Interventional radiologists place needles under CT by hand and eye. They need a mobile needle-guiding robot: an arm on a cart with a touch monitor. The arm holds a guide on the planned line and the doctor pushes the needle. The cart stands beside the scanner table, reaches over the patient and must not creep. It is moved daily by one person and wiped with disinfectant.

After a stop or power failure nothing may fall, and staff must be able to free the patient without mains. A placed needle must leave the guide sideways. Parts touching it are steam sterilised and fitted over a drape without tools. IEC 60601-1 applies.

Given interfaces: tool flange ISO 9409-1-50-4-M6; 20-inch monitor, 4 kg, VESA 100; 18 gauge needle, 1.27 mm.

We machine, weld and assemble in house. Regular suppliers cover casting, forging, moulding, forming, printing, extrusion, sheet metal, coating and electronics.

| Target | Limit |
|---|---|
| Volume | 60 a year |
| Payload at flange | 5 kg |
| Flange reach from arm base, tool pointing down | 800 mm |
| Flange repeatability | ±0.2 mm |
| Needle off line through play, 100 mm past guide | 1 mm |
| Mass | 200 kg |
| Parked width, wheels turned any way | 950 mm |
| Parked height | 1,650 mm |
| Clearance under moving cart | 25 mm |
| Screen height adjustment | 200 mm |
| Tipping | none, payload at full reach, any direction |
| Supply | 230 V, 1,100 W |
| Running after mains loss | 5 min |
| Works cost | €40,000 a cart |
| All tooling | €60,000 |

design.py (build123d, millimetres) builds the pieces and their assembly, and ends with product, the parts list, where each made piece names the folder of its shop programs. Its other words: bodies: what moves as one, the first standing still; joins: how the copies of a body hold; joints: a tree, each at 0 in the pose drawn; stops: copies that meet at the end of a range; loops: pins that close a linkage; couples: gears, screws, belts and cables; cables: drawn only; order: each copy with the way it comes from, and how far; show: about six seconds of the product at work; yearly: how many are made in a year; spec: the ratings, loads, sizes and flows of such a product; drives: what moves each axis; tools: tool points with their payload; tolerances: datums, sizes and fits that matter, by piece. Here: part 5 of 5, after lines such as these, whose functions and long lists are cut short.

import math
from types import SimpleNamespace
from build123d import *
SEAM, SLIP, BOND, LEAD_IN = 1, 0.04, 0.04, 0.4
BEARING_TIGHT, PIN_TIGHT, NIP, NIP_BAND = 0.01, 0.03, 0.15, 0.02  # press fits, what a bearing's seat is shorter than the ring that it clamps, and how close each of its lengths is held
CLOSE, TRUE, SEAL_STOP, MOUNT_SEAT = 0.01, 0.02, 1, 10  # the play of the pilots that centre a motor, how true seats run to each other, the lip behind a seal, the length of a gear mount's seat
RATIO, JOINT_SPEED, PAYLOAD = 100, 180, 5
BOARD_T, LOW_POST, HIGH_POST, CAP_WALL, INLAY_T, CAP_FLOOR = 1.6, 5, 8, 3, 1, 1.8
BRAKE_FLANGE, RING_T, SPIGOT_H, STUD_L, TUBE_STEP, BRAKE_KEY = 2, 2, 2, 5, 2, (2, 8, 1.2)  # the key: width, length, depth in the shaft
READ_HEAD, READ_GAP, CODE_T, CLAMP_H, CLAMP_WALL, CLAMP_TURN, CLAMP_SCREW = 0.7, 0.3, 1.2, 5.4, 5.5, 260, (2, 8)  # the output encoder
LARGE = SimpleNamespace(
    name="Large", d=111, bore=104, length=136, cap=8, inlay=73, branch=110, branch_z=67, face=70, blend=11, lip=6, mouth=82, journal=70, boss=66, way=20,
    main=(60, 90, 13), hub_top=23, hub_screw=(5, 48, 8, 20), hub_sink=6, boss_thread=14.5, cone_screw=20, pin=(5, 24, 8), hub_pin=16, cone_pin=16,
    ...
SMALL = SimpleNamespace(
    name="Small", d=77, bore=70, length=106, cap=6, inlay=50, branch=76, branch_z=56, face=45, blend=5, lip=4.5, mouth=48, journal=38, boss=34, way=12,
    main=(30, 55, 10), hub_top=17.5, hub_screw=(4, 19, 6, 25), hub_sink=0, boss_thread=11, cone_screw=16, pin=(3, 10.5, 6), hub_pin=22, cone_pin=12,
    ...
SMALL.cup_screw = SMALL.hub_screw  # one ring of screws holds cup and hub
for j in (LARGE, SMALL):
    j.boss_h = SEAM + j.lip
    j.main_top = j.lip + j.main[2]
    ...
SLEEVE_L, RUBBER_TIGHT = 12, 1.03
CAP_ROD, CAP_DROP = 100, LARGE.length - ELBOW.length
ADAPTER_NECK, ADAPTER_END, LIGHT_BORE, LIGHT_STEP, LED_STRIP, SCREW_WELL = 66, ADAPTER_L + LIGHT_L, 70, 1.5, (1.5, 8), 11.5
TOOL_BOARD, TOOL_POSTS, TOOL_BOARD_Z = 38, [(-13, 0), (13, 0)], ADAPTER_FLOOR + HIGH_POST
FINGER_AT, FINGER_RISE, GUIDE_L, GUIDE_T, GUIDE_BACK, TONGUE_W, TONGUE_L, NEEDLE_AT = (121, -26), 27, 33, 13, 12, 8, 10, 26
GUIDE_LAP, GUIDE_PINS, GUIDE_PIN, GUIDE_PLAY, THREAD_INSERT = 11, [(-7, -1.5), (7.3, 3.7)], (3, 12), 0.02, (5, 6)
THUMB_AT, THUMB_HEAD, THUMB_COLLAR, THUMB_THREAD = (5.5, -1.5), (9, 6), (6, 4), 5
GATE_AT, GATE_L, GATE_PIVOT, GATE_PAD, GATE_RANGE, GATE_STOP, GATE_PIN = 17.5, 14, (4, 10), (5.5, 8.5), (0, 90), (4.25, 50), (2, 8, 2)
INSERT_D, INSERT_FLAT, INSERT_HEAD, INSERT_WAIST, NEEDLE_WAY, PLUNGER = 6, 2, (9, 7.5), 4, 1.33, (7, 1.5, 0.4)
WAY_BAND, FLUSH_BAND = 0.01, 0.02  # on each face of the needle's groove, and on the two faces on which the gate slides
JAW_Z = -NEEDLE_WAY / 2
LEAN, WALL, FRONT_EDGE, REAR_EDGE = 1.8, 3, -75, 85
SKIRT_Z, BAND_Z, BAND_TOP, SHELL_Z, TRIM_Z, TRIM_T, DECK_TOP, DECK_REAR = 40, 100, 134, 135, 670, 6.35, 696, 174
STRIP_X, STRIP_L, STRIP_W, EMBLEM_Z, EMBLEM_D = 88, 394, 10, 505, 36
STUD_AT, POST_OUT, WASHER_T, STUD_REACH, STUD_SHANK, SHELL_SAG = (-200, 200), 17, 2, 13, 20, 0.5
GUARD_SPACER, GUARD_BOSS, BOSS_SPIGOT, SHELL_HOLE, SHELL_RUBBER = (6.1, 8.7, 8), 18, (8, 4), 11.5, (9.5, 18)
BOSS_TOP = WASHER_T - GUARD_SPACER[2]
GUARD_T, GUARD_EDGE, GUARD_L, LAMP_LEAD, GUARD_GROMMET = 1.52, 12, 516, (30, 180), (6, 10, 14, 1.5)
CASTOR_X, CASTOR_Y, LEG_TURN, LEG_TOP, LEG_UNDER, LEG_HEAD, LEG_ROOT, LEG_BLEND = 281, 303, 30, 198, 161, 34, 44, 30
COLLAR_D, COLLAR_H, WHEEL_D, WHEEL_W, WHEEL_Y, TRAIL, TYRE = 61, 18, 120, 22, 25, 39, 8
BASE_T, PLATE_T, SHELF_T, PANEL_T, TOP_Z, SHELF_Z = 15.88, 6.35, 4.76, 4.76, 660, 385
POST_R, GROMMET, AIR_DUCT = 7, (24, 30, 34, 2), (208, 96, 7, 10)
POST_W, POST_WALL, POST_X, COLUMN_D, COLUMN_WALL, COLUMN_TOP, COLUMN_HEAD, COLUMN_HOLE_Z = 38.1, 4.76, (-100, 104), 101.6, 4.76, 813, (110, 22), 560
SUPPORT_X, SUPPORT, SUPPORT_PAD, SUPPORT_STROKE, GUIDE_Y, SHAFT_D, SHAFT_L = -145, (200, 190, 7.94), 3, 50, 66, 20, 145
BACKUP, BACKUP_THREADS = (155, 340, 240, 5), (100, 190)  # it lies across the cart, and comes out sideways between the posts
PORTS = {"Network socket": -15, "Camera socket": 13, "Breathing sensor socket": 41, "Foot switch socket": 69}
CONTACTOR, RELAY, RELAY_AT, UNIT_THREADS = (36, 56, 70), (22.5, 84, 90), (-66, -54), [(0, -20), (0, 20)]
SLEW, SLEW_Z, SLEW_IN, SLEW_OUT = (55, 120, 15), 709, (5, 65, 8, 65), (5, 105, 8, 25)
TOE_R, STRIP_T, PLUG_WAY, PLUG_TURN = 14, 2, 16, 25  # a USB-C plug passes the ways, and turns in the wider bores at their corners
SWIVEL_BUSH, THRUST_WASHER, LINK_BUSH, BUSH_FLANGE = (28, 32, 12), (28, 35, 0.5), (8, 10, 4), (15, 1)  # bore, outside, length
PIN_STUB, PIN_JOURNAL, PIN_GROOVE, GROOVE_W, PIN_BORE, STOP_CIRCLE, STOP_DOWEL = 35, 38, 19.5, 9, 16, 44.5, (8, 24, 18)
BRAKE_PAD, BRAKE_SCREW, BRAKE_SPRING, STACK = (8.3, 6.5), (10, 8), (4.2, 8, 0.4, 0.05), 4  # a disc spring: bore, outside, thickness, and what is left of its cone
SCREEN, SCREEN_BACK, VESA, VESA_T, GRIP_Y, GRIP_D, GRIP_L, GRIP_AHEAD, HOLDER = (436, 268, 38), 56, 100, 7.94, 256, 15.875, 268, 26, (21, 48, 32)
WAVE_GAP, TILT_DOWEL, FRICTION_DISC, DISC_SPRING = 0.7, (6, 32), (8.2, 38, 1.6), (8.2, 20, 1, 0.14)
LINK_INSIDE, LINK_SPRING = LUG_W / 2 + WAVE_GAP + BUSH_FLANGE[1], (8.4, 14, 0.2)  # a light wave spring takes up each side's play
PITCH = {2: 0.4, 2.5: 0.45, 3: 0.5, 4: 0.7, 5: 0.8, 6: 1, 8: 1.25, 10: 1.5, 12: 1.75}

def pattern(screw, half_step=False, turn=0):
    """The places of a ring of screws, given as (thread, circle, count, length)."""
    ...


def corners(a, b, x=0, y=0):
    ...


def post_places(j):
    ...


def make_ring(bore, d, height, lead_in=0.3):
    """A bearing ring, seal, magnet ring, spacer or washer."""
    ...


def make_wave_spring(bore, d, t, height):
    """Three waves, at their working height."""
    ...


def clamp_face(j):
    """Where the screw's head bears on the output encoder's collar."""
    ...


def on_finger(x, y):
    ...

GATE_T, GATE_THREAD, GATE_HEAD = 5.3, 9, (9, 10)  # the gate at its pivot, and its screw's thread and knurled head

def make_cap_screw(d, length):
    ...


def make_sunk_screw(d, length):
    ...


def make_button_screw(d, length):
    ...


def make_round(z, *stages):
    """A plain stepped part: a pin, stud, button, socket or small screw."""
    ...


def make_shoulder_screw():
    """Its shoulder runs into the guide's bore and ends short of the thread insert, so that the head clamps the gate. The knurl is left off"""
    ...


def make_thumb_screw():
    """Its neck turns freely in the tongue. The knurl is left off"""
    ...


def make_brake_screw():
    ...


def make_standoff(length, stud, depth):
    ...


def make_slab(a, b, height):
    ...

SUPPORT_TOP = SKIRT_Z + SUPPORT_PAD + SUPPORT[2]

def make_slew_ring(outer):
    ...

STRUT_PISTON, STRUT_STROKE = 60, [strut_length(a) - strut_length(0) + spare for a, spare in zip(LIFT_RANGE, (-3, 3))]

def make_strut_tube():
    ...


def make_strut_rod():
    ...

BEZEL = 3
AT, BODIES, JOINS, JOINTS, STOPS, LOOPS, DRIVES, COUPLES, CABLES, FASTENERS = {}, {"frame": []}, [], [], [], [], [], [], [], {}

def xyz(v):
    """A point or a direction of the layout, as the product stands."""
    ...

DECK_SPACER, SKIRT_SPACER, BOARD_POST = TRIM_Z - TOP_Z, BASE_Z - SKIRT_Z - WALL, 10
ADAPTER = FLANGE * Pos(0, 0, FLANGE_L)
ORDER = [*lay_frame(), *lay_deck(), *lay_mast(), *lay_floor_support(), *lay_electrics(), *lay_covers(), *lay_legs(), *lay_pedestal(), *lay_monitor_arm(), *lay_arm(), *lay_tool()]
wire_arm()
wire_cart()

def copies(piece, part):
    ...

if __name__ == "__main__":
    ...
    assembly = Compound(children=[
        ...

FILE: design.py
        *copies("Thumb screw", make_thumb_screw()),  # Thumb screw
        *copies("Thread insert", make_ring(3, *THREAD_INSERT, 0.2)),  # Thread insert
        *copies("Guide pin", make_round(0, GUIDE_PIN)),  # Guide pin
        *copies("Gate screw", make_shoulder_screw()),  # Gate screw
        *copies("Gate washer", make_ring(4.3, 9, 0.5, 0)),  # Gate washer
        *copies("Skirt washer", make_ring(5.3, 15, 1, 0)),  # Skirt washer
        *copies("Swivel stop pin", make_round(0, STOP_DOWEL[:2])),  # Swivel stop pin
        *copies("Tilt stop pin", make_round(0, TILT_DOWEL)),  # Tilt stop pin
        *copies("Slewing ring inner", make_slew_ring(False)),  # Slewing ring inner
        *copies("Slewing ring outer", make_slew_ring(True)),  # Slewing ring outer
        *copies("Gas spring tube", make_strut_tube()),  # Gas spring tube
        *copies("Gas spring rod", make_strut_rod()),  # Gas spring rod
        *copies("Monitor glass", make_slab(SCREEN[0] - 2 * BEZEL - 2, SCREEN[1] - 2 * BEZEL - 2, 2)),  # Monitor glass
        *copies("Wave washer", make_wave_spring(*LINK_SPRING, WAVE_GAP + 0.2)),  # Wave washer
        *copies("Tilt washer", make_ring(8.4, 16, 1.6, 0)),  # Tilt washer
        *copies("Brake screw", make_brake_screw()),  # Brake screw
        *copies("Guard spacer", make_ring(*GUARD_SPACER, 0.2)),  # Guard spacer
        *copies("Shell bush", make_ring(*SHELL_RUBBER, -BOSS_TOP - WALL - SHELL_SAG, 0)),  # Shell bush
        *copies("Shell washer", make_ring(*SHELL_RUBBER, WASHER_T - GUARD_T + SHELL_SAG, 0)),  # Shell washer
        *copies("Deck spacer", make_ring(5.3, 10, DECK_SPACER, 0)),  # Deck spacer
        *copies("Skirt spacer", make_ring(5.3, 12, SKIRT_SPACER, 0)),  # Skirt spacer
        *copies("Board standoff", make_standoff(BOARD_POST, 0, BOARD_POST)),  # Board standoff
        *copies("Low standoff", make_standoff(LOW_POST, STUD_L, 4)),  # Low standoff
        *copies("High standoff", make_standoff(HIGH_POST, STUD_L, 5)),  # High standoff
        *copies("Cap rod", make_standoff(CAP_ROD, STUD_L, 5)),  # Cap rod
        *copies("Tapping screw", make_round(-9.5, (0.6, -7.2, 2.9), (2.9, 0), (5.5, 1.4), (5.5, 2.4, 3.6))),  # Tapping screw
        *copies("Black screw M4x12", make_cap_screw(4, 12)),  # Black screw M4x12
        *copies("Button screw M5x55", make_button_screw(5, 55)),  # Button screw M5x55
        *copies("Cap screw M2x8", make_cap_screw(2, 8)),  # Cap screw M2x8
        *copies("Cap screw M2.5x12", make_cap_screw(2.5, 12)),  # Cap screw M2.5x12
        *copies("Cap screw M2.5x16", make_cap_screw(2.5, 16)),  # Cap screw M2.5x16
        *copies("Cap screw M2.5x20", make_cap_screw(2.5, 20)),  # Cap screw M2.5x20
        *copies("Cap screw M3x6", make_cap_screw(3, 6)),  # Cap screw M3x6
        *copies("Cap screw M3x12", make_cap_screw(3, 12)),  # Cap screw M3x12
        *copies("Cap screw M3x16", make_cap_screw(3, 16)),  # Cap screw M3x16
        *copies("Cap screw M3x20", make_cap_screw(3, 20)),  # Cap screw M3x20
        *copies("Cap screw M4x6", make_cap_screw(4, 6)),  # Cap screw M4x6
        *copies("Cap screw M4x8", make_cap_screw(4, 8)),  # Cap screw M4x8
        *copies("Cap screw M4x12", make_cap_screw(4, 12)),  # Cap screw M4x12
        *copies("Cap screw M4x16", make_cap_screw(4, 16)),  # Cap screw M4x16
        *copies("Cap screw M4x20", make_cap_screw(4, 20)),  # Cap screw M4x20
        *copies("Cap screw M4x25", make_cap_screw(4, 25)),  # Cap screw M4x25
        *copies("Cap screw M4x35", make_cap_screw(4, 35)),  # Cap screw M4x35
        *copies("Cap screw M5x8", make_cap_screw(5, 8)),  # Cap screw M5x8
        *copies("Cap screw M5x20", make_cap_screw(5, 20)),  # Cap screw M5x20
        *copies("Cap screw M5x25", make_cap_screw(5, 25)),  # Cap screw M5x25
        *copies("Cap screw M5x35", make_cap_screw(5, 35)),  # Cap screw M5x35
        *copies("Cap screw M5x65", make_cap_screw(5, 65)),  # Cap screw M5x65
        *copies("Cap screw M6x16", make_cap_screw(6, 16)),  # Cap screw M6x16
        *copies("Cap screw M6x20", make_cap_screw(6, 20)),  # Cap screw M6x20
        *copies("Cap screw M6x35", make_cap_screw(6, 35)),  # Cap screw M6x35
        *copies("Cap screw M8x20", make_cap_screw(8, 20)),  # Cap screw M8x20
        *copies("Cap screw M8x25", make_cap_screw(8, 25)),  # Cap screw M8x25
        *copies("Cap screw M8x30", make_cap_screw(8, 30)),  # Cap screw M8x30
        *copies("Cap screw M8x65", make_cap_screw(8, 65)),  # Cap screw M8x65
        *copies("Countersunk screw M3x8", make_sunk_screw(3, 8)),  # Countersunk screw M3x8
        *copies("Countersunk screw M4x8", make_sunk_screw(4, 8)),  # Countersunk screw M4x8
        *copies("Countersunk screw M4x12", make_sunk_screw(4, 12)),  # Countersunk screw M4x12
        *copies("Countersunk screw M5x16", make_sunk_screw(5, 16)),  # Countersunk screw M5x16
        *copies("Countersunk screw M8x20", make_sunk_screw(8, 20)),  # Countersunk screw M8x20
        *copies("Dowel pin 2x8", make_round(0, (2, 8))),  # Dowel pin 2x8
        *copies("Dowel pin 3x12", make_round(0, (3, 12))),  # Dowel pin 3x12
        *copies("Dowel pin 3x22", make_round(0, (3, 22))),  # Dowel pin 3x22
        *copies("Dowel pin 4x10", make_round(0, (4, 10))),  # Dowel pin 4x10
        *copies("Dowel pin 4x16", make_round(0, (4, 16))),  # Dowel pin 4x16
        *copies("Dowel pin 5x16", make_round(0, (5, 16))),  # Dowel pin 5x16
        *copies("Dowel pin 6x14", make_round(0, (6, 14))),  # Dowel pin 6x14
        *copies("Dowel pin 8x40", make_round(0, (8, 40))),  # Dowel pin 8x40
        *copies("Stainless screw M2x6", make_cap_screw(2, 6)),  # Stainless screw M2x6
        *copies("Stainless screw M3x6", make_cap_screw(3, 6)),  # Stainless screw M3x6
        *copies("Stainless screw M3x16", make_cap_screw(3, 16)),  # Stainless screw M3x16
    ])

# ---------------------------------------------------------------- Product

AL, CAST, STEEL, SHAFT_STEEL = "aluminium 6061-T6", "aluminium A356", "mild steel S235", "steel C45"
WHITE, DARK, BRIGHT, FRAME_GREY = "#ececec paint", "#3d3c3e paint", "stainless steel", "grey paint"
PIECES = {}


def made(material, finish, *names):
    PIECES.update({name: {"folder": name.lower().replace(" ", "_"), "material": material, "finish": finish} for name in names})


def bought(name, sold_as, material, finish, grams, *threads):
    PIECES[name] = {"bought": sold_as, "material": material, "finish": finish, "grams": grams, **({"threads": list(threads)} if threads else {})}


def thread(male, d, start, end, at=(0, 0), pitch=None):
    return {"male": male, "d": d, "pitch": pitch or PITCH[d], "from": [*at, start], "to": [*at, end]}


made(STEEL, FRAME_GREY, "Base plate", "Post", "Guard boss", "Column", "Column head", "Shelf", "Top plate", "Rear panel", "Handle bar", "Stop post", "Ballast")
made(STEEL, DARK, "Floor plate", "Swivel disc")
made("steel DC01", "zinc steel", "Tray")
made("rubber NBR", "black rubber", "Floor pad")
made("felt", "dark grey felt", "Felt ring")
made("stainless steel 303", BRIGHT, "Castor collar", "Swivel pin", "Grip", "Needle insert")
made(CAST, WHITE, "Left outrigger", "Right outrigger", "Large housing", "Small housing", "Elbow housing")
made("PC-ABS V0", WHITE, "Skirt", "Front shell", "Rear cover", "Left side panel", "Right side panel")
made("ABS", WHITE, "Deck")
made("ABS", "#3d3c3e plastic", "Mast strip", "Large cap inlay", "Small cap inlay")
made("aluminium 5052-H32", "aluminium", "Trim", "Guard")
made("aluminium 6063-T6", WHITE, "Handle")
made(AL, WHITE, "Handle plug", "Pedestal block", "Mast foot", "Mast", "Knuckle", "Arm head", "Upper link", "Monitor post", "Clevis", "Loose cheek", "Monitor plate", "Grip holder",
     "Upper arm cone", "Forearm cone", "Wrist adapter", "Upper arm tube", "Forearm tube", "Tool flange", "Tool adapter")
made(AL, DARK, "Lower link")
made("phenolic laminate", "#232224 plastic", "Tool base")
made(AL, "aluminium", "Swivel post", "Arm foot")
made("PA12", WHITE, "Front band", "Rear band", "Mast heel", "Seam band", "Upper pivot cap")
made("PA12", DARK, "Column sleeve", "Block top", "Left foot cover", "Right foot cover", "Mast toe", "Block collar", "Tail cover", "Large cap", "Small cap", "Left tool cheek", "Right tool cheek", "Tool cover")
PIECES["Lower pivot cap"] = PIECES["Upper pivot cap"] | {"finish": DARK}
made("ABS", "#ececec plastic", "Barrel cap")
made("brass C360", "brass", "Brake pad")
made("resin", "white plastic", "Emblem diffuser")
made("ABS", "black plastic", "Air duct")
made("acrylic", "white plastic", "Light ring")
made(AL, "black anodised", "Tool frame", "Needle guide", "Needle gate")
made("FR4", "green", "Stop board", "Emblem board")

for j, bearings in ((LARGE, ("6806", "6805", "6702")), (SMALL, ("6804", "6803", "679"))):
    size, grams = j.name, j.grams
    made(AL, "aluminium", f"{size} gear mount", f"{size} motor carrier", f"{size} end plate")
    made(SHAFT_STEEL, "nickel", f"{size} hub", f"{size} rotor shaft")
    made("stainless steel 304", BRIGHT, f"{size} cable tube")
    made("stainless steel 420", "ground steel", f"{size} seal sleeve")
    for piece, mass in zip(("circular spline", "flexspline", "wave generator"), grams["gear"]):
        bought(f"{size} {piece}", f"strain wave reducer, {'high-torque ' * (j is LARGE)}cup set size {j.gear}, hollow, {RATIO} to 1, {j.gear_rating[0]} N m mean, {j.gear_rating[1]} N m peak", "alloy steel", "bright steel", mass)
    for piece, finish, mass in zip(("stator", "rotor"), ("copper", "nickel"), grams["motor"]):
        bought(f"{size} {piece}", f"frameless torque motor {j.motor[0]} x {j.motor[1]}, bore {j.motor[2]}, {j.motor_rating} N m, 48 V, Hall sensors", "steel", finish, mass)
    brake = f"spring-applied hollow-shaft brake {j.brake_rating} N m, 24 V, keyed hub"
    bought(f"{size} brake body", brake, "steel", "blackened steel", grams["brake"][0], *(thread(False, 3, j.brake_top, j.brake_top - 5.5, p) for p in post_places(j)))
    bought(f"{size} brake disc", brake, "steel", "steel", grams["brake"][1])
    for k, race in enumerate(("inner", "outer")):
        bought(f"{size} main bearing {race}", "crossed roller bearing {} x {} x {}".format(*j.main), "bearing steel", "ground steel", grams["main"][k])
        bought(f"{size} tube bearing {race}", "thin section ball bearing {}-2RS, {} x {} x {}, sealed".format(bearings[2], *j.steady), "bearing steel", "ground steel", grams["steady"][k])
        PIECES[f"{size} rear bearing {race}"] = {"bought": f"BEARING {bearings[1]}"}
        bought(f"{size} front bearing {race}", "thin section ball bearing {}-2RS, {} x {} x {}, sealed".format(bearings[0], *j.front), "bearing steel", "ground steel", grams["front"][k])
    bought(f"{size} input seal", "rotary shaft seal {} x {} x {}, single lip, nbr".format(*j.input_seal), "rubber NBR", "black rubber", round(j.input_seal[1] / 12, 1))
    bought(f"{size} seal", f"rotary shaft seal {j.journal} x {j.mouth} x {j.seal:g}, nbr", "rubber NBR", "black rubber", round(j.mouth / 8))
    bought(f"{size} drive board", f"hollow-shaft servo drive {j.board} mm, 48 V {25 if j is LARGE else 10} A peak, with brake output, brake release input and two encoder read heads", "FR4", "green", grams["board"])
    bought(f"{size} motor encoder ring", f"magnetic encoder ring {j.motor_ring} x {j.brake_hub}, 17 bit", "steel", "blackened steel", grams["ring"][0])
    x, _, z = clamp_face(j).origin
    bought(f"{size} output encoder ring", f"absolute magnetic encoder ring {j.ring} x {j.tube_seat}, 19 bit, on a slit steel clamp collar", "steel", "blackened steel", grams["ring"][1],
           thread(False, CLAMP_SCREW[0], z, z) | {"from": [x, -0.4, z], "to": [x, -6, z]})
    bore, t, height, force = j.preload
    bought(f"{size} preload washer", f"wave spring washer for bearing {bearings[1]}, {j.rear[1] - 0.4} x {bore} x {t}, free height 2.1, {force} N at {height}", "spring steel", "bright steel", round((j.rear[1]**2 - bore**2) * t / 175, 2))
    bought(f"{size} way sleeve", f"silicone cable bush for a hole of {j.way}, {SLEEVE_L} long", "rubber silicone", "black rubber", round(j.way / 15, 1))
    bought(f"{size} lead sleeve", f"silicone cable bush for a hole of {j.lead_hole}, {(j.carrier - j.motor[0]) / 2:g} long", "rubber silicone", "black rubber", round(j.lead_hole / 50, 2))

bought("Brake key", "parallel key DIN6885 A {0} x {0} x {1}, steel C45".format(*BRAKE_KEY), "steel C45", "bright steel", 0.24)
CASTOR = f"medical twin-wheel castor {WHEEL_D}, M12 stem, total lock pedal, 100 kg"
bought("Castor stem", CASTOR, "steel", "zinc steel", 210, thread(True, 12, LEG_UNDER - 2, LEG_UNDER + 20))
bought("Castor body", CASTOR, "PA6", "#e4e4e4 plastic", 330)
bought("Castor wheels", CASTOR, "PA6", "#ececec plastic", 300)
bought("Castor tyre", CASTOR, "polyurethane", "#1e1e1e plastic", 70)
bought("Mains inlet", "IEC 60320 C14 inlet 250 V 10 A with two fuses, medical filter and two-pole switch", "PA6", "black plastic", 110)
bought("Transformer", "medical isolation transformer 230 V 1500 VA, toroidal, with thermal fuse", "steel", "black paint", 13000)
bought("Inrush limiter", "inrush current limiter 230 V 16 A, 23 A peak, with bypass relay and thermal fuse", "PA6", "light grey plastic", 120, *(thread(False, 4, 0, 10, p) for p in UNIT_THREADS))
bought("Backup supply", "uninterruptible power supply 230 V 1500 VA 1350 W, tower with three 12 V 9 Ah blocks, battery protection, remote on/off and USB", "steel", "black paint", 15000,
       *(thread(False, 5, 0, 12, p) for p in corners(*BACKUP_THREADS)))
bought("Release battery", "NiMH standby battery module 24 V 1.3 Ah, with trickle charger, thermistor and 3 A fuse", "ABS", "black plastic", 620, *(thread(False, 4, 0, 10, p) for p in UNIT_THREADS))
bought("Computer", "fanless medical computer 230 V 90 W", "aluminium", "aluminium", 2400)
bought("Arm controller", "six-axis robot controller 48 V 40 A, with soft start, fuse, brake chopper, a seventh DC output and I/O", "steel", "dark grey paint", 3000)
bought("Supply 48 V", "enclosed medical power supply 230 V to 48 V 21 A, 1000 W", "aluminium", "aluminium", 1500)
bought("Supply 24 V", "enclosed medical power supply 230 V to 24 V 6.3 A, 150 W", "aluminium", "aluminium", 500, *(thread(False, 4, 0, 10, p) for p in UNIT_THREADS))
bought("Contactor", "DC contactor 48 V 40 A, coil 24 V 4 W, with mirror contact", "PA6", "light grey plastic", 250, *(thread(False, 4, 0, 10, p) for p in UNIT_THREADS))
bought("Safety relay", "safety relay 24 V 2 W, two channels, monitored reset with feedback loop, 2 NO 6 A", "PA6", "yellow plastic", 180, *(thread(False, 4, 0, 10, p) for p in UNIT_THREADS))
bought("Fan", "fan 80 x 25, closed corners, 24 V 2 W", "PBT-GF30", "black plastic", 80)
bought("Fan filter", "finger guard with snap-in filter mat, for a fan of 80", "PA6", "black plastic", 22)
for port, kind in zip(PORTS, ("Ethernet, 8 pins", "camera, 10 pins", "sensor, 5 pins", "switch, 4 pins")):
    bought(port, f"push-pull panel socket M16, {kind}", "brass", "chrome", 28, thread(True, 16, 0, -10, pitch=1))
bought("Earth stud", "equipotential stud DIN 42801, M6", "brass", "nickel", 8, thread(True, 6, 0, -12))
bought("Earth terminal", "insulated ring terminal M4, 1.5 to 2.5 mm2", "copper", "tin", 0.8)
for name, (bore, hole, *_), wall, grams in (("Shelf grommet", GROMMET, SHELF_T, 4), ("Column grommet", GROMMET, COLUMN_WALL, 4), ("Guard grommet", GUARD_GROMMET, GUARD_T, 0.6)):
    bought(name, f"rubber grommet {hole} x {bore}, for a {wall:.1f} mm wall", "rubber EPDM", "black rubber", grams)
    PIECES[name]["flexible"] = True
bought("Cord grip", f"split rubber strain relief bush {PLUG_WAY} x 8, for a cable of 4", "rubber EPDM", "black rubber", 1.8)
bought("LED ring", f"self-adhesive LED strip {LED_STRIP[1]} wide, 24 V 1 W", "FR4", "white plastic", 4)
bought("Tool board", f"round CAN I/O module {TOOL_BOARD} mm, 24 V, two inputs and two 0.5 A outputs", "FR4", "green", 7)
bought("Arm connector", "keyed circular connector, socket and plug, two poles 48 V 25 A, a leading earth pole and six for signals", "brass", "nickel", 45)
bought("Ball plunger", "ball plunger M3 x 7, slot, stainless, 1.5 to 3 N", "stainless steel", BRIGHT, 0.3, thread(True, 3, 0, -PLUNGER[0]))
bought("Thumb screw", f"captive knurled thumb screw M3 x {TONGUE_W + THUMB_THREAD}, head {THUMB_HEAD[0]}, stainless", "stainless steel", BRIGHT, 4.3, thread(True, 3, -TONGUE_W, -TONGUE_W - THUMB_THREAD))
bought("Thread insert", "key-locking thread insert M3 in M{} x {}, stainless".format(*THREAD_INSERT), "stainless steel", BRIGHT, 0.5, *(thread(male, d, 0, THREAD_INSERT[1]) for male, d in ((True, THREAD_INSERT[0]), (False, 3))))
bought("Guide pin", "hardened dowel pin {} m6 x {}, stainless, ISO 8734".format(*GUIDE_PIN), "hardened stainless steel, 55 HRC", "ground steel", 0.65)
bought("Gate screw", "knurled thumb screw with shoulder {} x {}, M3 x {}, head {} x {}, stainless".format(*GATE_PIVOT, GATE_THREAD, *GATE_HEAD), "stainless steel", BRIGHT, 6.5, thread(True, 3, 0, -GATE_THREAD))
bought("Stop button", "emergency stop button, 16 mm hole, 30 mm head, twist release, 2 NC", "PA6", "#c0281e plastic", 11, thread(True, 16, 0, -9.5, pitch=1))
for name, kind, contacts in (("Key", "push button", "1 NO"), ("Reset key", "push button", "1 NO"), ("Power switch", "latching push switch", "1 NO"),
                             ("Brake release key", "push button", "2 NO 3 A"), ("Floor release key", "push button", "2 changeover 3 A")):
    bought(name, f"flat panel {kind} 16 mm, {48 if 'Floor' in name else 24} V, {contacts}", "stainless steel", BRIGHT, 16, thread(True, 16, 0, -15, pitch=1))
bought("Guiding button", "flat panel push button 12 mm, 24 V, 1 NO", "stainless steel", BRIGHT, 7, thread(True, 12, 0, -6, pitch=1))
bought("Tool socket", "circular screw-in socket M8 x 1, 2 pins, 24 V", "brass", "nickel", 5, thread(True, 8, 0, -6, pitch=1))
bought("Panel nut M16", "panel nut M16 x 1", "brass", "nickel", 3, thread(False, 16, 0, 2.5, pitch=1))
ACTUATOR = f"electric linear actuator 48 V, 1500 N, 6 mm/s, stroke {SUPPORT_STROKE}, self-locking, with end switches and potentiometer"
bought("Actuator body", ACTUATOR, "aluminium", "aluminium", 1100)
bought("Actuator rod", ACTUATOR, "stainless steel", BRIGHT, 300, thread(False, 8, SUPPORT_TOP, SUPPORT_TOP + 16))
bought("Guide shaft", f"hardened shaft {SHAFT_D} x {SHAFT_L}, one end tapped M8", "hardened shaft steel", "ground steel", 350, thread(False, 8, 0, 16))
bought("Linear bush", f"flanged linear ball bush {SHAFT_D} x 32 x 42", "bearing steel", "ground steel", 180)
SLEWING = "crossed roller bearing with bolt holes {} x {} x {}".format(*SLEW)
bought("Slewing ring inner", SLEWING, "bearing steel", "ground steel", 340, *(thread(False, SLEW_IN[0], 0, SLEW[2], p) for p in pattern(SLEW_IN)))
bought("Slewing ring outer", SLEWING, "bearing steel", "ground steel", 660)
STRUT = f"gas spring with friction brake, eyes, 6/15, stroke {STRUT_STROKE[1] - STRUT_STROKE[0]:.0f}, 390 N, friction 180 N"
bought("Gas spring tube", STRUT, STEEL, "black paint", 70)
bought("Gas spring rod", STRUT, "steel", "chrome", 40)
MONITOR = "medical touch monitor 20 inch, USB-C 20 V 30 W, VESA 100"
bought("Monitor case", MONITOR, "aluminium", "#dcdcdc paint", 3200, *(thread(False, 4, 0, 10, p) for p in corners(VESA, VESA)))
bought("Monitor glass", MONITOR, "glass", "#16171a paint", 560)
bought("Light bar", f"LED light bar {STRIP_L}, 24 V 3 W, opal", "PC", "white plastic", 45)
bought("Ball stud", f"ball stud 8 with hexagon, M5 x {STUD_SHANK}, with locking patch", "steel", "zinc steel", 9, thread(True, 5, 0, -STUD_SHANK))
bought("Stud socket", "snap socket for ball stud 8, slit, four spring fingers", "PA6", "white plastic", 1.5)
bought("Guard spacer", "self-clinching spacer {1} x {2}, plain bore {0}, steel".format(*GUARD_SPACER), "steel", "zinc steel", 2)
for name, t in (("Shell bush", -BOSS_TOP - WALL - SHELL_SAG), ("Shell washer", WASHER_T - GUARD_T + SHELL_SAG)):
    bought(name, "self-adhesive rubber washer {1} x {0} x {2:g}".format(*SHELL_RUBBER, round(t, 1)), "rubber EPDM", "black rubber", round(0.22 * t, 2))
bought("Deck spacer", f"aluminium spacer 10 x 5.3 x {DECK_SPACER}", "aluminium", "aluminium", 1.5)
bought("Skirt spacer", f"aluminium spacer 12 x 5.3 x {SKIRT_SPACER:.0f}", "aluminium", "aluminium", 10)
bought("Board standoff", f"hexagon standoff M3 x {BOARD_POST}", "brass", "nickel", 1.6, thread(False, 3, 0, BOARD_POST))
for name, length, depth in (("Low standoff", LOW_POST, 4), ("High standoff", HIGH_POST, 5), ("Cap rod", CAP_ROD, 5)):
    bought(name, f"male-female hexagon standoff M3 x {length} + {STUD_L}", "brass", "nickel", round(0.2 * length + 0.2, 1), thread(True, 3, 0, -STUD_L), thread(False, 3, length, length - depth))
bought("Brake screw", "flat point set screw M{} x {}, with locking patch".format(*BRAKE_SCREW), "steel", "zinc steel", 3.5, thread(True, BRAKE_SCREW[0], 0, -BRAKE_SCREW[1]))
bought("Brake spring", "disc spring DIN 2093 A, 8 x 4.2 x 0.4, free height 0.6, 210 N at 0.45", "spring steel 51CrV4", "blackened steel", 0.11)
bought("Swivel bush", "plain bush {} x {} x {}, plastic, dry running".format(*SWIVEL_BUSH), "PA6-GF30", "dark grey plastic", 3.3)
bought("Thrust washer", "thrust washer {} x {} x {}, plastic, dry running".format(*THRUST_WASHER), "PA6-GF30", "dark grey plastic", 0.25)
bought("Link bush", "flanged plain bush {} x {} x {}, flange {}, plastic, dry running".format(*LINK_BUSH, BUSH_FLANGE[0]), "PA6-GF30", "dark grey plastic", 0.3)
bought("Wave washer", "wave washer {1} x {0} x {2}, three waves, free height 1.3, 40 N at {3}".format(*LINK_SPRING, WAVE_GAP), "spring steel", "bright steel", 0.15)
PIECES["Wave washer"]["flexible"] = True
for name, (d, length, *_) in (("Swivel stop pin", STOP_DOWEL), ("Tilt stop pin", TILT_DOWEL)):
    bought(name, f"hardened dowel pin {d} m6 x {length}, steel, ISO 8734", "hardened steel, 60 HRC", "ground steel", round(d * d * length / 162, 1))
bought("Friction disc", "notched friction disc {1} x {0} x {2}, organic brake lining".format(*FRICTION_DISC), "bakelite", "#3a342e plastic", 2)
bought("Disc spring", "disc spring to DIN 2093, 20 x 8.2 x 1, free height 1.55, 1290 N", "spring steel 51CrV4", "blackened steel", 2)
bought("Skirt washer", "large or penny washer ISO7093 M5, 15 x 1, zinc steel", "mild steel", "zinc steel", 1.2)
for name, sold_as in (("Tilt washer", "ISO7089 M8"), ("Lock nut", "ISO7040 M8"), ("Earth washer", "DIN137 M4"), ("Gate washer", "DIN137 M4"), ("Stud nut", "ISO4032 M6"),
                      ("Tapping screw", "TAPPING 2.9x9.5")):
    PIECES[name] = {"bought": sold_as}
PIECES["Gate washer"]["finish"] = BRIGHT
FASTENERS["Dowel pin {}x{}".format(*GATE_PIN)]["finish"] = BRIGHT  # the gate's stop pin is steam sterilised with the jaws


def seat(d, z, band, **more):
    """A round face that is held closer than its process usually does."""
    return {"at": [-d / 2, 0, z], "size": band, **more}


def level(d, z, band):
    """A shoulder whose height over the first datum is held."""
    return {"at": [-d / 2, 0, z], "place": band}


def held_to(datums, *features):
    return {"general": "ISO 2768-mK", "datums": [[-d / 2, 0, z] for d, z in datums], "features": list(features)}


# Main bearing and gear mount sit without play, so only the reducer's own two registers have any: 0.018 off centre at worst. Each seat runs true within 0.01.
# A ring of the main bearing that is 0.075 narrow is still nipped, by 0.035 at least.
TOLERANCES = {}
for j in (LARGE, SMALL):
    race, bore, middle, rim_z = j.main[1] - BEARING_TIGHT, j.main[0] + BEARING_TIGHT, j.lip + j.main[2] / 2, j.shoulder + MOUNT_SEAT / 2
    register, front_z, journal = (j.spline[0] + CLOSE, j.mount_top + 2), j.front_z + j.front[2] / 2, j.front[0] + BEARING_TIGHT
    TOLERANCES[f"{j.name} housing"] = held_to([(race - 2, j.lip), (race, middle)], seat(race, middle, "js6"), seat(j.rim, rim_z, "js6", position=TRUE), level(j.rim - 2, j.shoulder, NIP_BAND))
    TOLERANCES[f"{j.name} gear mount"] = held_to([(j.main[1] - 4, j.main_top), (j.rim + PIN_TIGHT, rim_z)], seat(j.rim + PIN_TIGHT, rim_z, "js6"),
                                                 seat(j.spline[0], j.spline_z + j.register / 2, "H6", position=TRUE), level(j.rim - 2, j.shoulder + NIP, NIP_BAND))
    TOLERANCES[f"{j.name} hub"] = held_to([(j.journal - 3, j.main_top), (bore, middle)], seat(bore, middle, "js6"), seat(j.pilot, j.hub_top + SPIGOT_H / 2, "h6", position=TRUE),
                                          level(bore - 3, j.lip + NIP, NIP_BAND))
    TOLERANCES[f"{j.name} motor carrier"] = held_to([(j.bore - 3, j.mount_top), register], seat(*register, "js6"), seat(j.front[1] + BOND / 2, front_z, "js6", position=TRUE))
    TOLERANCES[f"{j.name} rotor shaft"] = held_to([(j.front[0] + 1.5, j.front_z + j.front[2]), (journal, front_z)], seat(journal, front_z, "js6"),
                                                  seat(j.rear[0] + BEARING_TIGHT, j.rear_z + j.rear[2] / 2, "js6", position=0.025))
    TOLERANCES[f"{j.name} cable tube"] = held_to([(j.tube_seat - 1, j.tube_z)], level(j.tube_seat - 1, j.tube_top, 0.1))
for name, z, place in (("Tool frame", 0, on_finger), ("Needle guide", GUIDE_BACK - 4, lambda x, y: (x, y))):
    TOLERANCES[name] = {"general": "ISO 2768-mK", "features": [{"at": [*place(*p), z], "size": "js7", "position": TRUE} for p in GUIDE_PINS]}

# The needle slides in its groove and is aimed by it. The gate is the groove's fourth side, so the insert's flat lies flush with the fixed jaw.
WAY_FACES = [(NEEDLE_WAY, 0, FLUSH_BAND), (0, NEEDLE_WAY, WAY_BAND), *((way * NEEDLE_WAY / 2, NEEDLE_WAY / 2, WAY_BAND) for way in (-1, 1))]  # flat, floor, walls
TOLERANCES["Needle insert"] = {"general": "ISO 2768-mK", "features": [{"at": [x, INSERT_FLAT - depth, -GUIDE_T / 2], "place": band} for x, depth, band in WAY_FACES]}
TOLERANCES["Needle guide"]["features"].append({"at": [GATE_AT - GATE_PIVOT[0], 0, JAW_Z], "place": FLUSH_BAND})

product = {
    "name": "Needle-guiding surgical robot arm on its cart",
    "yearly": 60,
    "pieces": {**PIECES, **FASTENERS},
    "bodies": BODIES,
    "joins": JOINS,
    "joints": JOINTS,
    "stops": STOPS,
    "loops": LOOPS,
    "couples": COUPLES,
    "drives": DRIVES,
    "tools": [{"on": "Tool flange-1", "at": xyz(ADAPTER.position), "payload_kg": PAYLOAD}],
    "cables": CABLES,
    "tolerances": TOLERANCES,
    "order": ORDER,
    "show": [{"move": {"floor support": SKIRT_Z, "mast swivel": 20, "monitor swing": -25, "monitor lift": 25, "monitor pan": 15}, "seconds": 1.2},
             {"move": {"base": 50, "shoulder": 25, "elbow": 15, "wrist 1": -25}, "seconds": 1.5},
             {"move": {"base": -25, "shoulder": -5, "elbow": -15, "wrist 1": 20, "wrist 2": 35, "tool roll": -60}, "seconds": 1.8},
             {"light": True, "seconds": 0.4},
             {"move": {"needle gate": GATE_RANGE[1]}, "seconds": 0.4},
             {"move": {"base": 0, "shoulder": 0, "elbow": 0, "wrist 1": 0, "wrist 2": 0, "tool roll": 0}, "seconds": 1.3}],
    "spec": {"grams": 160000, "volts": 230, "watts": 1100, "mates": [["Monitor plate-1", "VESA 100"], ["Tool flange-1", "PCD 50"]]},
}
